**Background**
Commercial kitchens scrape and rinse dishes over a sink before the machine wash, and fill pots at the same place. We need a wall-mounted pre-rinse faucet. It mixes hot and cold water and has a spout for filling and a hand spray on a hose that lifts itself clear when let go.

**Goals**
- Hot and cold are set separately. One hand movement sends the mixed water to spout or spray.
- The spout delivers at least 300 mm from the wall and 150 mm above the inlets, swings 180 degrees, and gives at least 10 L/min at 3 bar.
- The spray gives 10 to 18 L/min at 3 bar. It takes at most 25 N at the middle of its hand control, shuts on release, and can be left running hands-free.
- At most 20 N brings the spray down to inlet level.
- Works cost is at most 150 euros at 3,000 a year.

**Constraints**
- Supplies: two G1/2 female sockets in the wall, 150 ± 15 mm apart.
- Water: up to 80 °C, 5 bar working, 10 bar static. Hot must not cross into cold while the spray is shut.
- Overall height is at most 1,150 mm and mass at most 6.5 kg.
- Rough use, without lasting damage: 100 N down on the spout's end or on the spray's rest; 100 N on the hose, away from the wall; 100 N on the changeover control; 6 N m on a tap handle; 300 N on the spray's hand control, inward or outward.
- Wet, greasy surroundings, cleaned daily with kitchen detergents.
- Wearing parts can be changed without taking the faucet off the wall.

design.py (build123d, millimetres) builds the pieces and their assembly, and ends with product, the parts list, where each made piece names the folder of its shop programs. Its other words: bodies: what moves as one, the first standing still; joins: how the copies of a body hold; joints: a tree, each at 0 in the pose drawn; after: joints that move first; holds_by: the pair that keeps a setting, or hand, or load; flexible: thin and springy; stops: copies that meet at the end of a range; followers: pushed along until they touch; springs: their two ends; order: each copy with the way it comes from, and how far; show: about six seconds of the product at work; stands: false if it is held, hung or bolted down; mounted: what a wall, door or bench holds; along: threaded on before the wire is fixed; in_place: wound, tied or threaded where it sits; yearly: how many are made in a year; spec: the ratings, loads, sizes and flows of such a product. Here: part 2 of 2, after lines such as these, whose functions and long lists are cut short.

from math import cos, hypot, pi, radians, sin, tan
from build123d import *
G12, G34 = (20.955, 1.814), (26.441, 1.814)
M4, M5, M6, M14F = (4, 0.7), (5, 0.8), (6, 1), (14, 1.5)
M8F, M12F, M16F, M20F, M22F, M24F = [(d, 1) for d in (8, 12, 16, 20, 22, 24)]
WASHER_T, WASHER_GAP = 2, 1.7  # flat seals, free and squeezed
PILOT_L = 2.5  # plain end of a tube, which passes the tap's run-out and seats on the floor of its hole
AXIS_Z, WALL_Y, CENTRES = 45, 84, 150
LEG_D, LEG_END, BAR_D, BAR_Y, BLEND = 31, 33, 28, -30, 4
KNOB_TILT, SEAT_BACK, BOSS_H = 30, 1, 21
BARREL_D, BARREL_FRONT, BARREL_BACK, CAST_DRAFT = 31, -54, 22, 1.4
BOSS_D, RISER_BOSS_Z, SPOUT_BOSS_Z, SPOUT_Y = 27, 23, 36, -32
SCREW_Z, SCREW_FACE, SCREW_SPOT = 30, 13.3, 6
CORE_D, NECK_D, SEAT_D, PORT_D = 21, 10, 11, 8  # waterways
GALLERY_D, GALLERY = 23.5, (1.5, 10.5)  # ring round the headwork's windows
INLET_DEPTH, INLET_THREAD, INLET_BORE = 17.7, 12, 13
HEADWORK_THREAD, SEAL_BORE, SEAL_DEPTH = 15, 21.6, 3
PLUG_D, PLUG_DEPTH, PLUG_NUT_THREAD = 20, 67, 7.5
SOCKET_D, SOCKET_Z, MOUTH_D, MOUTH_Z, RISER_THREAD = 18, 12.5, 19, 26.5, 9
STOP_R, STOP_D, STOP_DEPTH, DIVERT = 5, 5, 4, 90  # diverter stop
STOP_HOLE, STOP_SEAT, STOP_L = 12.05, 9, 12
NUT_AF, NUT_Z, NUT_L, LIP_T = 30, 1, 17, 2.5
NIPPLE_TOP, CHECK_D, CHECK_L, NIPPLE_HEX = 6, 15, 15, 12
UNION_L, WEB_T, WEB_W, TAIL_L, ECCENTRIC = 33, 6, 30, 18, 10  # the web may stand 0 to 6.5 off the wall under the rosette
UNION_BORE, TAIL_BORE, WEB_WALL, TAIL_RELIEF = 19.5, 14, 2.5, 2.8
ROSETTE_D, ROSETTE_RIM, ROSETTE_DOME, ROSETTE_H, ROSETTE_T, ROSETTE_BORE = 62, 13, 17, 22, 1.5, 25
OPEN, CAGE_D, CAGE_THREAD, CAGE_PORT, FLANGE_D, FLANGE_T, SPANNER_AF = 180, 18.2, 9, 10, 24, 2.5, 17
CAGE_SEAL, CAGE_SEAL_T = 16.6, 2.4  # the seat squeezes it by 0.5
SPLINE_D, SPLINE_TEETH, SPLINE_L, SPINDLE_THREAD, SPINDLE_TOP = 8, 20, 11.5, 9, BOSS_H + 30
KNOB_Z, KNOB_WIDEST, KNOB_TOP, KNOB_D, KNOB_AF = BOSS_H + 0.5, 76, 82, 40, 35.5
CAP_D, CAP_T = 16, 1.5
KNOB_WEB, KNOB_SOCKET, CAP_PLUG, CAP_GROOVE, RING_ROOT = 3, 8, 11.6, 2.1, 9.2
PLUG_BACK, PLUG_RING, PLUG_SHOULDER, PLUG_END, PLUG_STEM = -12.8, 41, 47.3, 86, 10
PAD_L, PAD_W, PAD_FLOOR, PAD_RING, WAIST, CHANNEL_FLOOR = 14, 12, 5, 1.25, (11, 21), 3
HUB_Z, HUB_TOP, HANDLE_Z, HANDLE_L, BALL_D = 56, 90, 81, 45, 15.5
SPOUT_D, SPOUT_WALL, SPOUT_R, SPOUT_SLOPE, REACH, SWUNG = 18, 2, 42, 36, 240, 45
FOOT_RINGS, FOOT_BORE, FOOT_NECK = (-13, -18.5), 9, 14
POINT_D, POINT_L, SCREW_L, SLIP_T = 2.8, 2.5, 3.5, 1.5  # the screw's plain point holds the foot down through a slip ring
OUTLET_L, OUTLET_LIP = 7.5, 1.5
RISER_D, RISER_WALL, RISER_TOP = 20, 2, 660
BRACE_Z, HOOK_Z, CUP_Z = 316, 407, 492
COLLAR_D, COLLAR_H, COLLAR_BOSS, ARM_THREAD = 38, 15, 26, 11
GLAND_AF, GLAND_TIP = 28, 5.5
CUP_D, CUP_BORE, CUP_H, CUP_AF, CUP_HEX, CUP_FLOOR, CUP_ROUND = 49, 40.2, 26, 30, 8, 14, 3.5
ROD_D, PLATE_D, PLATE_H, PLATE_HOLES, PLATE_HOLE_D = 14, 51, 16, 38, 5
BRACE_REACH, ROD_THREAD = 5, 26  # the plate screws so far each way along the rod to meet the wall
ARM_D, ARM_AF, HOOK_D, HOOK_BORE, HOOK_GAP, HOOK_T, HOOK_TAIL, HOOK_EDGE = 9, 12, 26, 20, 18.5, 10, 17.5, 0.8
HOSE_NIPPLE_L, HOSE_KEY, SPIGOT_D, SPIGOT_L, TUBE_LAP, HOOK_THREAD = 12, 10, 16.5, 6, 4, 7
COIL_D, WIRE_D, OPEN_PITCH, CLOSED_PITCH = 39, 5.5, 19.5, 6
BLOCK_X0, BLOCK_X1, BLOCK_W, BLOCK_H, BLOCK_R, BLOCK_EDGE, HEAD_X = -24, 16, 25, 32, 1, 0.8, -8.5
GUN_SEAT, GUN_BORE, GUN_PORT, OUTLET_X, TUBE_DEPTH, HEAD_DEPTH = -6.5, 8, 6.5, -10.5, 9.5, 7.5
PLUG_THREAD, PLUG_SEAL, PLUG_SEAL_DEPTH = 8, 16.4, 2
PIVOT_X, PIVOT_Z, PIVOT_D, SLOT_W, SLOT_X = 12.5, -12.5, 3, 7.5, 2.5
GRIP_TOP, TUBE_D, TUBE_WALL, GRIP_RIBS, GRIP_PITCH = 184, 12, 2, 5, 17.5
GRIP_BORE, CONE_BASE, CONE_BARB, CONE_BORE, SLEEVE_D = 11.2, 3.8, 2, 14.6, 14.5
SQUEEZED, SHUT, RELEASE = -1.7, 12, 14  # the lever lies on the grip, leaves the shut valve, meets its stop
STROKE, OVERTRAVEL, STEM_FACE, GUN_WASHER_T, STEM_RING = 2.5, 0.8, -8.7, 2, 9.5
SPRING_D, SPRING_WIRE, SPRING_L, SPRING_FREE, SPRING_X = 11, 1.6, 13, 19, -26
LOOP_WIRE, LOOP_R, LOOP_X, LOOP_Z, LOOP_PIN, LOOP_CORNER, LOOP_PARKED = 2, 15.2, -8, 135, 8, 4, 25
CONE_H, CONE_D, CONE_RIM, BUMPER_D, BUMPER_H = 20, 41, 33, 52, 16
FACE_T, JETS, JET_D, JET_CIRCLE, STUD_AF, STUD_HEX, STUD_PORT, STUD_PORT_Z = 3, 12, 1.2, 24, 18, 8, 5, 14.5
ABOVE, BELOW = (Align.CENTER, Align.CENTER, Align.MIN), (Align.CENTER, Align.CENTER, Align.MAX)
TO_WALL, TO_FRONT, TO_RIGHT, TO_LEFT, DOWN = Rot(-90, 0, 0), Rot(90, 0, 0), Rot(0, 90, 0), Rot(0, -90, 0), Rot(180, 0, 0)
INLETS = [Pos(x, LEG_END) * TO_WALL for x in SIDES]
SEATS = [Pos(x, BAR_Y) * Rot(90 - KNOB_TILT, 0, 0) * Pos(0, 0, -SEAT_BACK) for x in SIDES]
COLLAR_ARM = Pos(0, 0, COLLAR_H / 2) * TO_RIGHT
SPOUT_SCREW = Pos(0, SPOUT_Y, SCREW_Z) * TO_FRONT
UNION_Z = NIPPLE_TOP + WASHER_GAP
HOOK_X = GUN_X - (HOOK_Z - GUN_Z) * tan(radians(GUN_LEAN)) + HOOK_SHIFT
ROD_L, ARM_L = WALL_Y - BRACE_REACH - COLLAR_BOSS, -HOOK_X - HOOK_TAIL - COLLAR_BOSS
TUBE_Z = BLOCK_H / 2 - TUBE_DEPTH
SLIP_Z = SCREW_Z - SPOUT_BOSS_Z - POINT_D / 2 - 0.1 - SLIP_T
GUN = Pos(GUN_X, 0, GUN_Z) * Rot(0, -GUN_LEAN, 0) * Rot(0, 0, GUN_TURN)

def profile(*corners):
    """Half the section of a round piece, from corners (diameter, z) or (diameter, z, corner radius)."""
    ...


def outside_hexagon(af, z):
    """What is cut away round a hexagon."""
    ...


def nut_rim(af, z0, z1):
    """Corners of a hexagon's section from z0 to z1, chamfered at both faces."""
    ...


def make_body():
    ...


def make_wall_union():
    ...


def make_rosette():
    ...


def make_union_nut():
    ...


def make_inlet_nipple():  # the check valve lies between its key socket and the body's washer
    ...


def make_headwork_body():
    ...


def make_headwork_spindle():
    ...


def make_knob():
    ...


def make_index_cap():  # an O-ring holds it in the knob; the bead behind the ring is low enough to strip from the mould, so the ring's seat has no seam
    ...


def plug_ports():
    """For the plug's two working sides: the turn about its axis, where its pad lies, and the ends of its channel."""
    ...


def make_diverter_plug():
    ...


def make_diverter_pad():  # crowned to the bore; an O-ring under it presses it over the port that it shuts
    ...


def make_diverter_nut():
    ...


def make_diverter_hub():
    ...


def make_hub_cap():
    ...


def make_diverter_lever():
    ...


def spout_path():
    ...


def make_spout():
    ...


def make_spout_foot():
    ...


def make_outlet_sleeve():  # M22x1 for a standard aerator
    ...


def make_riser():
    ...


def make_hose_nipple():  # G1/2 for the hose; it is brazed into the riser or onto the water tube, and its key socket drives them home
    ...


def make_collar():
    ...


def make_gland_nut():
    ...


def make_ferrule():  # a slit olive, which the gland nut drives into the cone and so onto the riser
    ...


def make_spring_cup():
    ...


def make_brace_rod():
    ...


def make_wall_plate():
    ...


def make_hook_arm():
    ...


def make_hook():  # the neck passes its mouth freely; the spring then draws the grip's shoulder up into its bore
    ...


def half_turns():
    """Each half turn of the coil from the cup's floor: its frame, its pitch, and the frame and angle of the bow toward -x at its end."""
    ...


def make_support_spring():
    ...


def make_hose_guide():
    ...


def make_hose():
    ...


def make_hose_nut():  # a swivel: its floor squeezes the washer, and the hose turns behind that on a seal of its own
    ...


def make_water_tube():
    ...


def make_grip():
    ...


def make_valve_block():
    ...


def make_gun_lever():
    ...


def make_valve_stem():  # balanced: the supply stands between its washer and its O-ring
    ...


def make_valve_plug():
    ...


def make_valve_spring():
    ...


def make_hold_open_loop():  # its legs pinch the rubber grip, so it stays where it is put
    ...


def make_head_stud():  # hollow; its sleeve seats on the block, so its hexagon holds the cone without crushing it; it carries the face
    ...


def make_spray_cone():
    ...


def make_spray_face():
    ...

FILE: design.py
def make_bumper():
    end, inside = CONE_H + BUMPER_H + 0.5, CONE_D - 1.6
    with BuildPart() as bumper:
        revolve(profile((inside, CONE_H), (BUMPER_D, CONE_H, 4), (BUMPER_D, end, 5), (36, end), (36, CONE_RIM), (inside, CONE_RIM)), Axis.Z)
    return bumper.part


# ---- Bought parts

def make_washer(outer, inner, thick):
    with BuildPart() as washer:
        revolve(profile((inner, 0), (outer, 0), (outer, thick), (inner, thick)), Axis.Z)
    return washer.part


def make_o_ring(inner, cord):
    with BuildPart() as ring:
        Torus((inner + cord) / 2, cord / 2)
    return ring.part

def make_screw(thread, length, head, high):
    with BuildPart() as screw:
        revolve(profile((0, -length), (thread[0] - 0.8, -length), (thread[0], 0.4 - length), (thread[0], 0), (head, 0), (head, high, 0.55 * high), (0, high)), Axis.Z)
        with Locations(*[Pos(0, 0, 0.4 * high) * Rot(0, 0, turn) for turn in (0, 90)]):
            Box(0.55 * head, 0.8, high, align=ABOVE, mode=Mode.SUBTRACT)
    return screw.part


def make_thin_nut(thread, af, thick):
    with BuildPart() as nut:
        revolve(profile((thread[0], 0), *nut_rim(af, 0, thick), (thread[0], thick)), Axis.Z)
        extrude(outside_hexagon(af, 0), thick, mode=Mode.SUBTRACT)
    return nut.part


def make_dowel(d, length):
    with BuildPart() as dowel:
        Cylinder(d / 2, length, align=ABOVE)
    return dowel.part


def make_spring_pin(d, length):
    with BuildPart() as pin:
        revolve(profile((d - 1.2, 0), (d - 0.6, 0), (d, 0.6), (d, length - 0.6), (d - 0.6, length), (d - 1.2, length)), Axis.Z, 345)
    return pin.part


def make_point_screw():
    with BuildPart() as screw:
        revolve(profile((0, -SCREW_L - POINT_L), (POINT_D, -SCREW_L - POINT_L), (POINT_D, -SCREW_L), (M4[0], -SCREW_L), (M4[0], 0), (5.5, 0), (5.5, 2.4, 1.3), (0, 2.4)), Axis.Z)
        with Locations((0, 0, 1.2)):
            Box(0.6, 6, 2, align=ABOVE, mode=Mode.SUBTRACT)
    return screw.part


def make_aerator():
    with BuildPart() as aerator:
        revolve(profile((17.6, -10), (24, -10, 0.5), (24, 6, 0.4), (M22F[0], 6), (M22F[0], -WASHER_GAP), (15, -WASHER_GAP), (15, -5), (0, -5), (0, -9), (17.6, -9)), Axis.Z)
        with Locations(*[(side * 13, 0, -3) for side in (-1, 1)]):
            Box(4, 24, 7, align=BELOW, mode=Mode.SUBTRACT)
        with Locations((0, 0, -7)), HexLocations(1.3, 4, 4):  # the honeycomb that straightens the stream
            Cylinder(1, 5, mode=Mode.SUBTRACT)
    return aerator.part


# ---- Where the groups stand

MIXER = Pos(0, 0, AXIS_Z)
inlets, seats = [MIXER * at for at in INLETS], [MIXER * at for at in SEATS]
diverter = MIXER * TO_FRONT
pockets = [diverter * Rot(0, 0, turn) * TO_WALL * Pos(0, -z, PAD_FLOOR) for turn, z, _ in plug_ports()]
spout = MIXER * Pos(0, SPOUT_Y, SPOUT_BOSS_Z) * Rot(0, 0, -SWUNG)
outlet = spout * Pos(spout_path() @ 1) * Pos(0, 0, -OUTLET_LIP)
clamps = [MIXER * Pos(0, 0, BRACE_Z - COLLAR_H / 2) * Rot(0, 0, 90), MIXER * Pos(0, 0, HOOK_Z - COLLAR_H / 2) * Rot(0, 0, 180), MIXER * Pos(0, 0, CUP_Z)]
brace, arm = [at * COLLAR_ARM * Pos(0, 0, COLLAR_BOSS) for at in clamps[:2]]
coil = clamps[2] * Pos(0, 0, CUP_FLOOR)
guide = coil * half_turns()[-1][0] * Pos(0, 0, (CLOSED_PITCH + WIRE_D) / 2) * DOWN
gun = MIXER * GUN
valve, head = gun * TO_RIGHT, gun * Pos(HEAD_X, 0, -BLOCK_H / 2) * DOWN
plug = gun * Pos(BLOCK_X0, 0) * TO_LEFT
hose_ends = [MIXER * Pos(0, 0, RISER_TOP), gun * Pos(0, 0, GRIP_TOP)]


def up(z):
    return Pos(0, 0, z)


if __name__ == "__main__":
    union, rosette, union_nut, nipple, check = make_wall_union(), make_rosette(), make_union_nut(), make_inlet_nipple(), make_washer(CHECK_D, 10, CHECK_L)
    headwork, spindle, knob, cap = make_headwork_body(), make_headwork_spindle(), make_knob(), make_index_cap()
    collar, gland_nut, ferrule, hose_nipple, hose_nut, pad = make_collar(), make_gland_nut(), make_ferrule(), make_hose_nipple(), make_hose_nut(), make_diverter_pad()
    washer = make_washer(18.5, 13, WASHER_T)
    assembly = Compound(children=[
        MIXER * make_body(),  # Body-1
        *[at * up(UNION_Z) * Rot(0, 0, 90) * union for at in inlets],  # Wall union
        *[at * up(WALL_Y - LEG_END) * DOWN * rosette for at in inlets],  # Rosette
        *[at * up(NUT_Z) * union_nut for at in inlets],  # Union nut
        *[at * nipple for at in inlets],  # Inlet nipple
        *[at * up(WASHER_GAP - INLET_DEPTH) * check for at in inlets],  # Check valve
        *[at * up(NIPPLE_TOP) * make_washer(24, 17, WASHER_T) for at in inlets],  # Union washer
        *[at * up(-INLET_DEPTH) * washer for at in inlets],  # Flat washer
        *[at * up(HOSE_NIPPLE_L) * washer for at in hose_ends],  # Flat washer
        *[at * headwork for at in seats],  # Headwork body
        *[at * up(BOSS_H - SEAL_DEPTH / 2) * make_o_ring(18, 2) for at in seats],  # Headwork O-ring
        *[at * spindle for at in seats],  # Headwork spindle
        *[at * make_washer(CAGE_SEAL, SEAT_D, CAGE_SEAL_T) for at in seats],  # Headwork seal
        *[at * knob for at in seats],  # Knob
        *[at * up(SPINDLE_TOP + KNOB_WEB) * make_screw(M5, 10, 9.5, 3.7) for at in seats],  # Knob screw
        seats[0] * up(KNOB_TOP - CAP_T + 0.3) * cap,  # Hot cap-1
        seats[1] * up(KNOB_TOP - CAP_T + 0.3) * cap,  # Cold cap-1
        *[at * up(KNOB_TOP - CAP_T + 0.3 - CAP_GROOVE / 2) * make_o_ring(9, 1.5) for at in seats],  # Cap O-ring
        diverter * make_diverter_plug(),  # Diverter plug-1
        *[at * up(PAD_RING) * pad for at in pockets],  # Diverter pad
        *[at * up(PAD_RING / 2) * make_o_ring(8, 1.5) for at in pockets],  # Pad O-ring
        diverter * up(PLUG_RING) * make_o_ring(16, 2),  # Diverter O-ring-1
        diverter * Pos(0, -STOP_R, PLUG_BACK + STOP_SEAT - STOP_L) * make_dowel(STOP_D, STOP_L),  # Stop pin-1
        diverter * make_diverter_nut(),  # Diverter nut-1
        diverter * make_diverter_hub(),  # Diverter hub-1
        diverter * up(HUB_TOP) * make_hub_cap(),  # Hub cap-1
        diverter * up(HANDLE_Z) * TO_FRONT * make_diverter_lever(),  # Diverter lever-1
        spout * make_spout(),  # Spout-1
        spout * make_spout_foot(),  # Spout foot-1
        *[spout * up(z) * make_o_ring(14, 2) for z in FOOT_RINGS],  # Spout O-ring
        spout * up(SLIP_Z) * make_washer(18.6, FOOT_NECK + 0.1, SLIP_T),  # Slip ring-1
        MIXER * SPOUT_SCREW * up(SCREW_FACE) * make_point_screw(),  # Spout screw-1
        outlet * make_outlet_sleeve(),  # Outlet sleeve-1
        outlet * make_aerator(),  # Aerator-1
        outlet * up(-WASHER_GAP) * make_washer(21, 15, WASHER_T),  # Aerator washer-1
        MIXER * make_riser(),  # Riser-1
        *[at * hose_nipple for at in hose_ends],  # Hose nipple
        *[at * collar for at in clamps[:2]],  # Collar
        *[at * gland_nut for at in clamps],  # Gland nut
        *[at * ferrule for at in clamps],  # Ferrule
        clamps[2] * make_spring_cup(),  # Spring cup-1
        brace * make_brace_rod(),  # Brace rod-1
        MIXER * Pos(0, WALL_Y, BRACE_Z) * TO_FRONT * make_wall_plate(),  # Wall plate-1
        MIXER * Pos(0, WALL_Y - PLATE_H, BRACE_Z) * TO_FRONT * make_thin_nut(M14F, 21, 7),  # Brace nut-1
        arm * make_hook_arm(),  # Hook arm-1
        arm * up(ARM_L) * DOWN * make_thin_nut(M6, 10, 3),  # Arm nut-1
        MIXER * Pos(HOOK_X, 0, HOOK_Z) * make_hook(),  # Hook-1

        coil * make_support_spring(),  # Support spring-1
        guide * make_hose_guide(),  # Hose guide-1
        MIXER * make_hose(),  # Hose-1
        *[at * Rot(0, 0, -40) * hose_nut for at in hose_ends],  # Hose nut
        gun * make_water_tube(),  # Water tube-1
        gun * make_grip(),  # Grip-1
        gun * make_valve_block(),  # Valve block-1
        valve * make_valve_stem(),  # Valve stem-1
        valve * up(STEM_FACE - GUN_WASHER_T) * make_washer(11, 5, GUN_WASHER_T),  # Valve washer-1
        valve * up(STEM_RING) * make_o_ring(5.5, 1.5),  # Stem O-ring-1
        valve * up(SPRING_X) * make_valve_spring(),  # Valve spring-1
        plug * make_valve_plug(),  # Valve plug-1
        plug * up(-PLUG_SEAL_DEPTH / 2) * make_o_ring(14, 1.5),  # Plug O-ring-1
        gun * make_gun_lever(),  # Gun lever-1
        gun * Pos(PIVOT_X, -12, PIVOT_Z) * TO_WALL * make_spring_pin(PIVOT_D, 24),  # Pivot pin-1
        gun * Pos(LOOP_X, 0, LOOP_Z) * make_hold_open_loop(),  # Hold-open loop-1
        head * make_head_stud(),  # Head stud-1
        head * up(CONE_BASE / 2) * make_o_ring(12, 1.5),  # Cone O-ring-1
        head * make_spray_cone(),  # Spray cone-1
        head * up(CONE_RIM) * make_spray_face(),  # Spray face-1
        head * up(CONE_RIM - FACE_T - 1.5) * make_o_ring(34, 2),  # Face O-ring-1
        head * up(CONE_RIM) * make_screw(M4, 10, 8, 3.1),  # Screw-1
        head * make_bumper(),  # Bumper-1
    ])


def place(at, *point):
    return list((at * Pos(*point)).position)


def way(at, *direction):
    return list((at * Pos(*(direction or (0, 0, 1)))).position - at.position)


def male(thread, z0, z1, at=Pos()):
    return {"male": True, "d": thread[0], "pitch": thread[1], "from": place(at, 0, 0, z0), "to": place(at, 0, 0, z1)}


def female(thread, z0, z1, at=Pos()):
    return {**male(thread, z0, z1, at), "male": False}


def made(name, material, finish, *threads, **more):
    return {name: {"folder": name.lower().replace(" ", "_").replace("-", "_"), "material": material, "finish": finish, **({"threads": threads} if threads else {}), **more}}


def seal(name):
    return {"bought": name, "material": "rubber EPDM", "finish": "black rubber"}


def stainless(name):
    return {"bought": name, "material": "stainless steel 304", "finish": "stainless steel"}


def put(copies, at, travel, *direction):
    return {"put": copies.split(", "), "from": way(at, *direction), "travel": travel}


def stretched(copies):
    return {"put": copies.split(", "), "in_place": "opened"}


def group(name, at, travel, *steps):
    return [{"group": name, "steps": steps}, put("@" + name, at, travel)]


def mixer_side(n, inlet, seat, cap):
    """Steps that fit one inlet and one headwork with its knob."""
    return [
        put(f"Flat washer-{n}", inlet, 25),
        *group(f"inlet {n}", inlet, 25, {"put": [f"Inlet nipple-{n}"]}, put(f"Check valve-{n}", inlet * DOWN, 20), put(f"Union nut-{n}", inlet * DOWN, 40)),
        *group(f"headwork {n}", seat, 30, {"put": [f"Headwork {part}-{n}" for part in ("body", "spindle", "seal")]}, stretched(f"Headwork O-ring-{n}")),
        put(f"Knob-{n}", seat, 40), put(f"Knob screw-{n}", seat, 45), *group(f"cap {n}", seat, 10, {"put": [cap]}, stretched(f"Cap O-ring-{n}")),
    ]


BRASS, TUBE, STEEL, SPRING_STEEL, EPDM = "brass CW617N", "brass C260", "stainless steel 304", "stainless spring steel 301", "rubber EPDM"
HOSE = "pre-rinse hose, EPDM in a stainless casing, 2 x G1/2 nuts with sealed anti-twist swivels, 1000 mm, 10 bar"
HEADWORK = "ceramic disc valve headwork G1/2, half turn, undercut thread, 20-tooth spline, 10 bar"
SIDE_NAMES = [(1, "hot", "Hot cap-1"), (2, "cold", "Cold cap-1")]
SUPPLY = place(inlets[0], 0, ECCENTRIC, UNION_Z + UNION_L + WEB_T + TAIL_L - 2)

product = {
    "name": "Wall-mounted pre-rinse faucet",
    "yearly": 3000,
    "pieces": {
        **made("Body", "brass CC754S", "chrome", *[female(M20F, 0, -INLET_THREAD, at) for at in INLETS], *[female(G12, BOSS_H - SEAL_DEPTH, GALLERY[1], at) for at in SEATS],
               female(M22F, -BARREL_FRONT, -BARREL_FRONT - PLUG_NUT_THREAD, TO_FRONT), female(M20F, RISER_BOSS_Z, RISER_BOSS_Z - RISER_THREAD),
               female(M4, SCREW_FACE, MOUTH_D / 2, SPOUT_SCREW)),
        **made("Wall union", BRASS, "chrome", male(G34, 0, UNION_L - 3), male(G12, TAIL_L, TAIL_RELIEF, Pos(ECCENTRIC, 0, UNION_L + WEB_T))),
        **made("Rosette", TUBE, "chrome", female(G34, ROSETTE_H, ROSETTE_DOME - ROSETTE_T)),
        **made("Union nut", BRASS, "chrome", female(G34, NUT_L, LIP_T + 3.2)),
        **made("Inlet nipple", BRASS, "brass", male(M20F, -10.5, 1)),
        **made("Knob", "zinc", "chrome"),
        **made("Hot cap", "PP", "#b01e1e plastic", folder="index_cap"),
        **made("Cold cap", "PP", "#23346e plastic", folder="index_cap"),
        **made("Diverter plug", BRASS, "brass"),
        **made("Diverter pad", "PTFE", "white plastic"),
        **made("Diverter nut", BRASS, "chrome", male(M22F, PLUG_SHOULDER + 0.1, -BARREL_FRONT - 1.6)),
        **made("Diverter hub", BRASS, "chrome", female(M8F, 11.4, PLUG_STEM / 2, up(HANDLE_Z) * TO_FRONT)),
        **made("Hub cap", BRASS, "chrome"),
        **made("Diverter lever", BRASS, "chrome", male(M8F, PLUG_STEM / 2 + 0.2, 12)),
        **made("Spout", TUBE, "chrome"),
        **made("Spout foot", BRASS, "chrome"),
        **made("Outlet sleeve", BRASS, "chrome", male(M22F, 0, OUTLET_L)),
        **made("Riser", TUBE, "chrome", male(M20F, SOCKET_Z + PILOT_L, RISER_BOSS_Z + 1)),
        **made("Hose nipple", BRASS, "brass", male(G12, HOSE_NIPPLE_L, 0)),
        **made("Collar", BRASS, "chrome", female(M24F, 0, 6.5), female(M8F, COLLAR_BOSS, COLLAR_BOSS - ARM_THREAD - 0.5, COLLAR_ARM)),
        **made("Gland nut", BRASS, "chrome", male(M24F, GLAND_TIP, 0.1)),
        **made("Ferrule", BRASS, "brass"),
        **made("Spring cup", BRASS, "chrome", female(M24F, 0, 6.5)),
        **made("Brace rod", BRASS, "chrome", male(M8F, 1 - ARM_THREAD, -1.6), male(M14F, ROD_L, ROD_L - ROD_THREAD)),
        **made("Wall plate", BRASS, "chrome", female(M14F, PLATE_H, 0)),
        **made("Hook arm", BRASS, "chrome", male(M8F, 1 - ARM_THREAD, -1.6), male(M6, ARM_L + HOOK_THREAD, ARM_L - 3.5)),
        **made("Hook", BRASS, "chrome", female(M6, HOOK_TAIL, HOOK_BORE / 2, TO_RIGHT)),
        **made("Support spring", "spring steel", "#7f8892 paint"),
        **made("Hose guide", "TPU", "black plastic"),
        **made("Water tube", TUBE, "brass", male(M12F, TUBE_Z + PILOT_L, BLOCK_H / 2 + 1)),
        **made("Grip", EPDM, "black rubber"),
        **made("Valve block", BRASS, "chrome", female(M16F, -BLOCK_X0 - PLUG_SEAL_DEPTH, -BLOCK_X0 - PLUG_THREAD, TO_LEFT), female(M12F, BLOCK_H / 2, BLOCK_H / 2 - TUBE_DEPTH + 1.5),
               female(M12F, BLOCK_H / 2, BLOCK_H / 2 - HEAD_DEPTH + 1.5, Pos(HEAD_X, 0) * DOWN)),
        **made("Valve stem", BRASS, "chrome"),
        **made("Valve spring", SPRING_STEEL, "stainless steel"),
        **made("Valve plug", BRASS, "chrome", male(M16F, 1 - PLUG_THREAD, -PLUG_SEAL_DEPTH)),
        **made("Gun lever", STEEL, "polished stainless steel"),
        **made("Hold-open loop", SPRING_STEEL, "polished stainless steel", flexible=True),
        **made("Head stud", BRASS, "brass", male(M12F, 2.5 - HEAD_DEPTH, -1.2), female(M4, CONE_RIM - FACE_T, CONE_RIM - FACE_T - 8.5)),
        **made("Spray cone", "PP-GF30", "black plastic"),
        **made("Spray face", BRASS, "chrome"),
        **made("Bumper", EPDM, "#b8b8ae rubber"),
        "Hose": {"bought": HOSE, "material": "rubber EPDM with braid", "finish": "polished stainless steel", "grams": 240, "flexible": True},
        "Hose nut": {"bought": HOSE, "material": "brass", "finish": "chrome", "threads": [female(G12, 0, HOSE_NIPPLE_L + 1)]},
        "Headwork body": {"bought": HEADWORK, "material": "brass", "finish": "brass", "grams": 42.2, "threads": [male(G12, BOSS_H - CAGE_THREAD, BOSS_H - SEAL_DEPTH)]},
        "Headwork spindle": {"bought": HEADWORK, "material": "brass", "finish": "brass", "grams": 12.4, "threads": [female(M5, SPINDLE_TOP, SPINDLE_TOP - SPINDLE_THREAD)]},
        "Headwork seal": seal(HEADWORK),
        "Slip ring": {"bought": "split back-up ring 14 x 18.6 x 1.5, acetal", "material": "acetal (POM)", "finish": "white plastic", "flexible": True},
        "Check valve": {"bought": "check valve cartridge DN15, 15 x 15, 10 bar", "material": "acetal (POM)", "finish": "white plastic"},
        "Aerator": {"bought": "tap aerator M22x1 female, 13 L/min at 3 bar, chrome", "material": "brass", "finish": "chrome", "grams": 18.6, "threads": [female(M22F, 6, 0)]},
        "Union washer": seal("flat washer G3/4, 24 x 17 x 2, EPDM"),
        "Flat washer": seal("flat washer G1/2, 18.5 x 13 x 2, EPDM"),
        "Aerator washer": seal("flat washer M22, 21 x 15 x 2, EPDM"),
        "Valve washer": seal("flat washer 11 x 5 x 2, EPDM"),
        "Headwork O-ring": seal("ORING 18x2"),
        "Cap O-ring": seal("ORING 9x1.5"),
        "Pad O-ring": seal("ORING 8x1.5"),
        "Stem O-ring": seal("ORING 5.5x1.5"),
        "Diverter O-ring": seal("ORING 16x2"),
        "Spout O-ring": seal("ORING 14x2"),
        "Plug O-ring": seal("ORING 14x1.5"),
        "Cone O-ring": seal("ORING 12x1.5"),
        "Face O-ring": seal("ORING 34x2"),
        "Screw": stainless("ISO7045 M4x10"),
        "Knob screw": stainless("ISO7045 M5x10"),
        "Spout screw": {**stainless("slotted pan head screw with dog point DIN 922 M4, stainless"), "threads": [male(M4, 0, -SCREW_L)]},
        "Stop pin": stainless("ISO2338 5x12"),
        "Pivot pin": stainless("slotted spring pin ISO 8752 3 x 24, stainless"),
        "Brace nut": {**stainless("thin nut ISO 8675 M14x1.5, stainless"), "threads": [female(M14F, 0, 7)]},
        "Arm nut": stainless("ISO4035 M6"),
    },
    "bodies": {
        "frame": ["Body-1"],
        **{f"{side} knob": [f"Headwork spindle-{n}", f"Knob-{n}", f"Knob screw-{n}", cap, f"Cap O-ring-{n}"] for n, side, cap in SIDE_NAMES},
        "diverter": ["Diverter plug-1", "Diverter pad-1", "Diverter pad-2", "Pad O-ring-1", "Pad O-ring-2", "Diverter O-ring-1", "Stop pin-1", "Diverter hub-1", "Hub cap-1", "Diverter lever-1"],
        "spout": ["Spout-1", "Spout foot-1", "Spout O-ring-1", "Spout O-ring-2", "Slip ring-1", "Outlet sleeve-1", "Aerator-1", "Aerator washer-1"],
        "gun": ["Valve block-1", "Support spring-1", "Hose guide-1", "Hose-1", "Hose nut-2", "Flat washer-4", "Hose nipple-2", "Water tube-1", "Grip-1", "Valve spring-1", "Valve plug-1", "Plug O-ring-1", "Pivot pin-1",
                "Head stud-1", "Cone O-ring-1", "Spray cone-1", "Spray face-1", "Face O-ring-1", "Screw-1", "Bumper-1"],
        "lever": ["Gun lever-1"],
        "stem": ["Valve stem-1", "Valve washer-1", "Stem O-ring-1"],
        "loop": ["Hold-open loop-1"],
    },
    "joins": [
        *[[f"Cap O-ring-{n}", seat, "press"] for n, _, cap in SIDE_NAMES for seat in (cap, f"Knob-{n}")],
        ["Stop pin-1", "Diverter plug-1", "press"],  # a light drive fit; the floor of its pocket keeps it in
        ["Hub cap-1", "Diverter hub-1", "press"], ["Pivot pin-1", "Valve block-1", "press"],
        ["Spout-1", "Spout foot-1", "solder"], ["Outlet sleeve-1", "Spout-1", "solder"],  # silver braze by torch
        ["Hose nipple-1", "Riser-1", "solder"], ["Hose nipple-2", "Water tube-1", "solder"],
        # Anaerobic sealant seals and locks these threads
        *[[copy, "Body-1", "glue"] for copy in ("Inlet nipple-1", "Inlet nipple-2", "Riser-1", "Spout screw-1")], *[[copy, "Valve block-1", "glue"] for copy in ("Water tube-1", "Head stud-1")],
        *[[f"Ferrule-{n}", "Riser-1", "clamp"] for n in (1, 2, 3)],  # the gland nut's cone draws the slit shut
        ["Hose guide-1", "Support spring-1", "press"],
        ["Grip-1", "Water tube-1", "press"], ["Bumper-1", "Spray cone-1", "press"],
    ],
    "joints": [
        *[{"name": side, "type": "hinge", "on": "frame", "moves": f"{side} knob", "at": place(at, 0, 0, BOSS_H), "axis": way(at), "range": [0, OPEN]} for (_, side, _), at in zip(SIDE_NAMES, seats)],
        {"name": "divert", "type": "hinge", "on": "frame", "moves": "diverter", "at": place(diverter, 0, 0, PLUG_RING), "axis": way(diverter), "range": [0, DIVERT], "holds_by": ["Diverter O-ring-1", "Body-1"]},
        # From the parked gun to the riser; on site the wall ends it at about 72
        {"name": "swivel", "type": "hinge", "on": "frame", "moves": "spout", "at": place(spout, 0, 0, 0), "axis": [0, 0, 1], "range": [-137, 96], "holds_by": ["Spout O-ring-1", "Body-1"]},
        # From the hook to the wall: the spring turns in its cup and the hose in its swivel nut. Both also bend to let the gun go anywhere in the sink
        {"name": "swing", "type": "hinge", "on": "frame", "moves": "gun", "at": place(coil, 0, 0, 0), "axis": [0, 0, 1], "range": [0, 190], "holds_by": ["Hook-1", "Grip-1"]},
        {"name": "trigger", "type": "hinge", "on": "gun", "moves": "lever", "at": place(gun, PIVOT_X, 0, PIVOT_Z), "axis": way(gun, 0, 1, 0), "range": [SQUEEZED, RELEASE], "after": {"loop": LOOP_PARKED},
         "holds_by": ["Hold-open loop-1", "Gun lever-1"]},
        {"name": "valve", "type": "slide", "on": "gun", "moves": "stem", "at": place(valve, 0, 0, STEM_RING), "axis": way(valve), "range": [-OVERTRAVEL, STROKE]},
        {"name": "loop", "type": "hinge", "on": "gun", "moves": "loop", "at": place(gun, LOOP_X, 0, LOOP_Z), "axis": way(gun, 0, -1, 0), "range": [-27.5, LOOP_PARKED], "after": {"trigger": SQUEEZED},
         "holds_by": ["Hold-open loop-1", "Grip-1"]},
    ],
    "followers": [{"joint": "valve", "between": ["Valve stem-1", "Gun lever-1"], "toward": 1}],
    "stops": [
        *[{"joint": "divert", "at": angle, "between": ["Stop pin-1", "Body-1"]} for angle in (0, DIVERT)],
        {"joint": "trigger", "at": SQUEEZED, "between": ["Gun lever-1", "Grip-1"]},
        {"joint": "trigger", "at": RELEASE, "between": ["Gun lever-1", "Valve block-1"]},
        {"joint": "loop", "at": LOOP_PARKED, "between": ["Hold-open loop-1", "Grip-1"]},
        {"joint": "valve", "at": -OVERTRAVEL, "between": ["Valve stem-1", "Valve plug-1"]},
        {"joint": "valve", "at": STROKE, "between": ["Valve washer-1", "Valve block-1"]},
    ],
    "springs": [{"copy": "Valve spring-1", "from": ["gun", place(valve, 0, 0, SPRING_X)], "to": ["stem", place(valve, 0, 0, SPRING_X + SPRING_L)]}],
    "order": [
        {"put": ["Body-1"]},
        *[step for (n, _, cap), inlet, seat in zip(SIDE_NAMES, inlets, seats) for step in mixer_side(n, inlet, seat, cap)],
        *group("diverter", diverter, 80, {"put": ["Diverter plug-1"]}, put("Stop pin-1", diverter * DOWN, 10), stretched("Diverter O-ring-1"),
               *[put(f"{piece}-{n}", at, 10) for n, at in enumerate(pockets, 1) for piece in ("Pad O-ring", "Diverter pad")]),
        put("Diverter nut-1", diverter, 40),
        *group("hub", diverter, 35, {"put": ["Diverter hub-1"]}, put("Hub cap-1", diverter, 10)),
        put("Diverter lever-1", DOWN, 15),
        *group("spout", MIXER, 30, {"put": ["Spout-1"]}, put("Spout foot-1", DOWN, 20), put("Outlet sleeve-1", DOWN, 10),
               stretched("Spout O-ring-1, Spout O-ring-2, Slip ring-1"), put("Aerator washer-1", DOWN, 10), put("Aerator-1", DOWN, 15)),
        put("Spout screw-1", diverter, 15),
        put("Union washer-1, Union washer-2", TO_WALL, 20),
        *[step for n in (1, 2) for step in group(f"union {n}", TO_WALL, 20, {"put": [f"Wall union-{n}"]}, put(f"Rosette-{n}", TO_FRONT, 50))],
        *group("riser", MIXER, 15, {"put": ["Riser-1"]}, put("Hose nipple-1", MIXER, 10),
               *[step for n, holder in ((3, "Spring cup-1"), (2, "Collar-2"), (1, "Collar-1")) for copy in (holder, f"Ferrule-{n}", f"Gland nut-{n}") for step in [put(copy, DOWN, CUP_Z + CUP_H)]]),
        *group("brace", brace, 15, {"put": ["Brace rod-1"]}, put("Brace nut-1", brace, 25), put("Wall plate-1", brace, 20)),
        *group("hook", arm, 15, {"put": ["Hook arm-1"]}, put("Arm nut-1", arm, 15), put("Hook-1", arm, 10)),
        put("Flat washer-3", MIXER, 10),
        {"put": ["Hose-1"], "in_place": "threaded"},  # laid out free, and bent later by what goes onto it
        *[{"put": [copy], "along": "Hose-1"} for copy in ("Hose nut-1", "Support spring-1")],  # the nut is tightened before the spring covers it
        put("Hose guide-1", guide * DOWN, 25),  # it too comes along the hose, from its free end
        {"group": "gun", "steps": [
            {"put": ["Valve block-1"]},
            *group("stem", plug, 55, {"put": ["Valve stem-1"]}, stretched("Valve washer-1, Stem O-ring-1")),
            put("Valve spring-1", plug, 20),
            *group("plug", plug, 15, {"put": ["Valve plug-1"]}, stretched("Plug O-ring-1")),
            *group("handle", gun, 15, {"put": ["Water tube-1"]}, put("Hose nipple-2", gun, 15), put("Grip-1", gun * DOWN, GRIP_TOP)),
            put("Gun lever-1", valve, 20), put("Pivot pin-1", gun * TO_FRONT, 30), stretched("Hold-open loop-1"),
            put("Spray cone-1", head, 10), *group("stud", head, 45, {"put": ["Head stud-1"]}, stretched("Cone O-ring-1")),
            put("Face O-ring-1", head, 15), put("Spray face-1", head, 15), put("Screw-1", head, 15), put("Bumper-1", head, 20), put("Flat washer-4", gun, 10)]},
        put("@gun", TO_FRONT, 40),
        {"put": ["Hose nut-2"], "along": "Hose-1"},  # both nuts come captive on the hose
    ],
    "show": [
        {"move": {"hot": OPEN, "cold": OPEN}, "seconds": 1.5},
        {"move": {"swivel": -90}, "seconds": 1},
        {"move": {"swivel": 0, "divert": DIVERT}, "seconds": 1},
        {"move": {"swing": 50, "trigger": SQUEEZED}, "seconds": 1},
        {"move": {"loop": LOOP_PARKED}, "seconds": 0.5},
        {"move": {"trigger": SHUT}, "seconds": 0.7},
        {"move": {"trigger": 0}, "seconds": 0.7},
    ],
    "stands": False,
    "mounted": ["Wall union-1", "Wall union-2", "Wall plate-1"],  # the unions screw into the supply sockets in the wall, the plate onto its face
    "spec": {
        "mates": [["Wall union-1", "G1/2"], ["Wall union-2", "G1/2"]],
        "loads": [{"in": "Body-1", "bar": 10}, {"in": "Riser-1", "bar": 10}, {"in": "Valve block-1", "bar": 10},
                  {"joint": "hot", "newton_metres": 6}, {"joint": "divert", "newtons": 100}, {"joint": "trigger", "newtons": 300},
                  {"on": "Hook-1", "newtons": 100, "way": [0, 0, -1]}, {"on": "Spout-1", "newtons": 100, "way": [0, 0, -1], "at": place(outlet, 0, 0, OUTLET_L)}],
        "flows": [
            {"of": "water", "bar": 5, "in": SUPPLY, "out": place(outlet, 0, 0, 3), "open": {"hot": OPEN}, "shut": {"hot": 0}, "bore": 5},
            {"of": "water", "bar": 5, "in": SUPPLY, "out": place(head, JET_CIRCLE / 2, 0, CONE_RIM - FACE_T - 2), "open": {"hot": OPEN, "divert": DIVERT},
             "shut": {"hot": OPEN, "divert": DIVERT, "loop": LOOP_PARKED, "trigger": SHUT}, "bore": 3},
        ],
    },
}
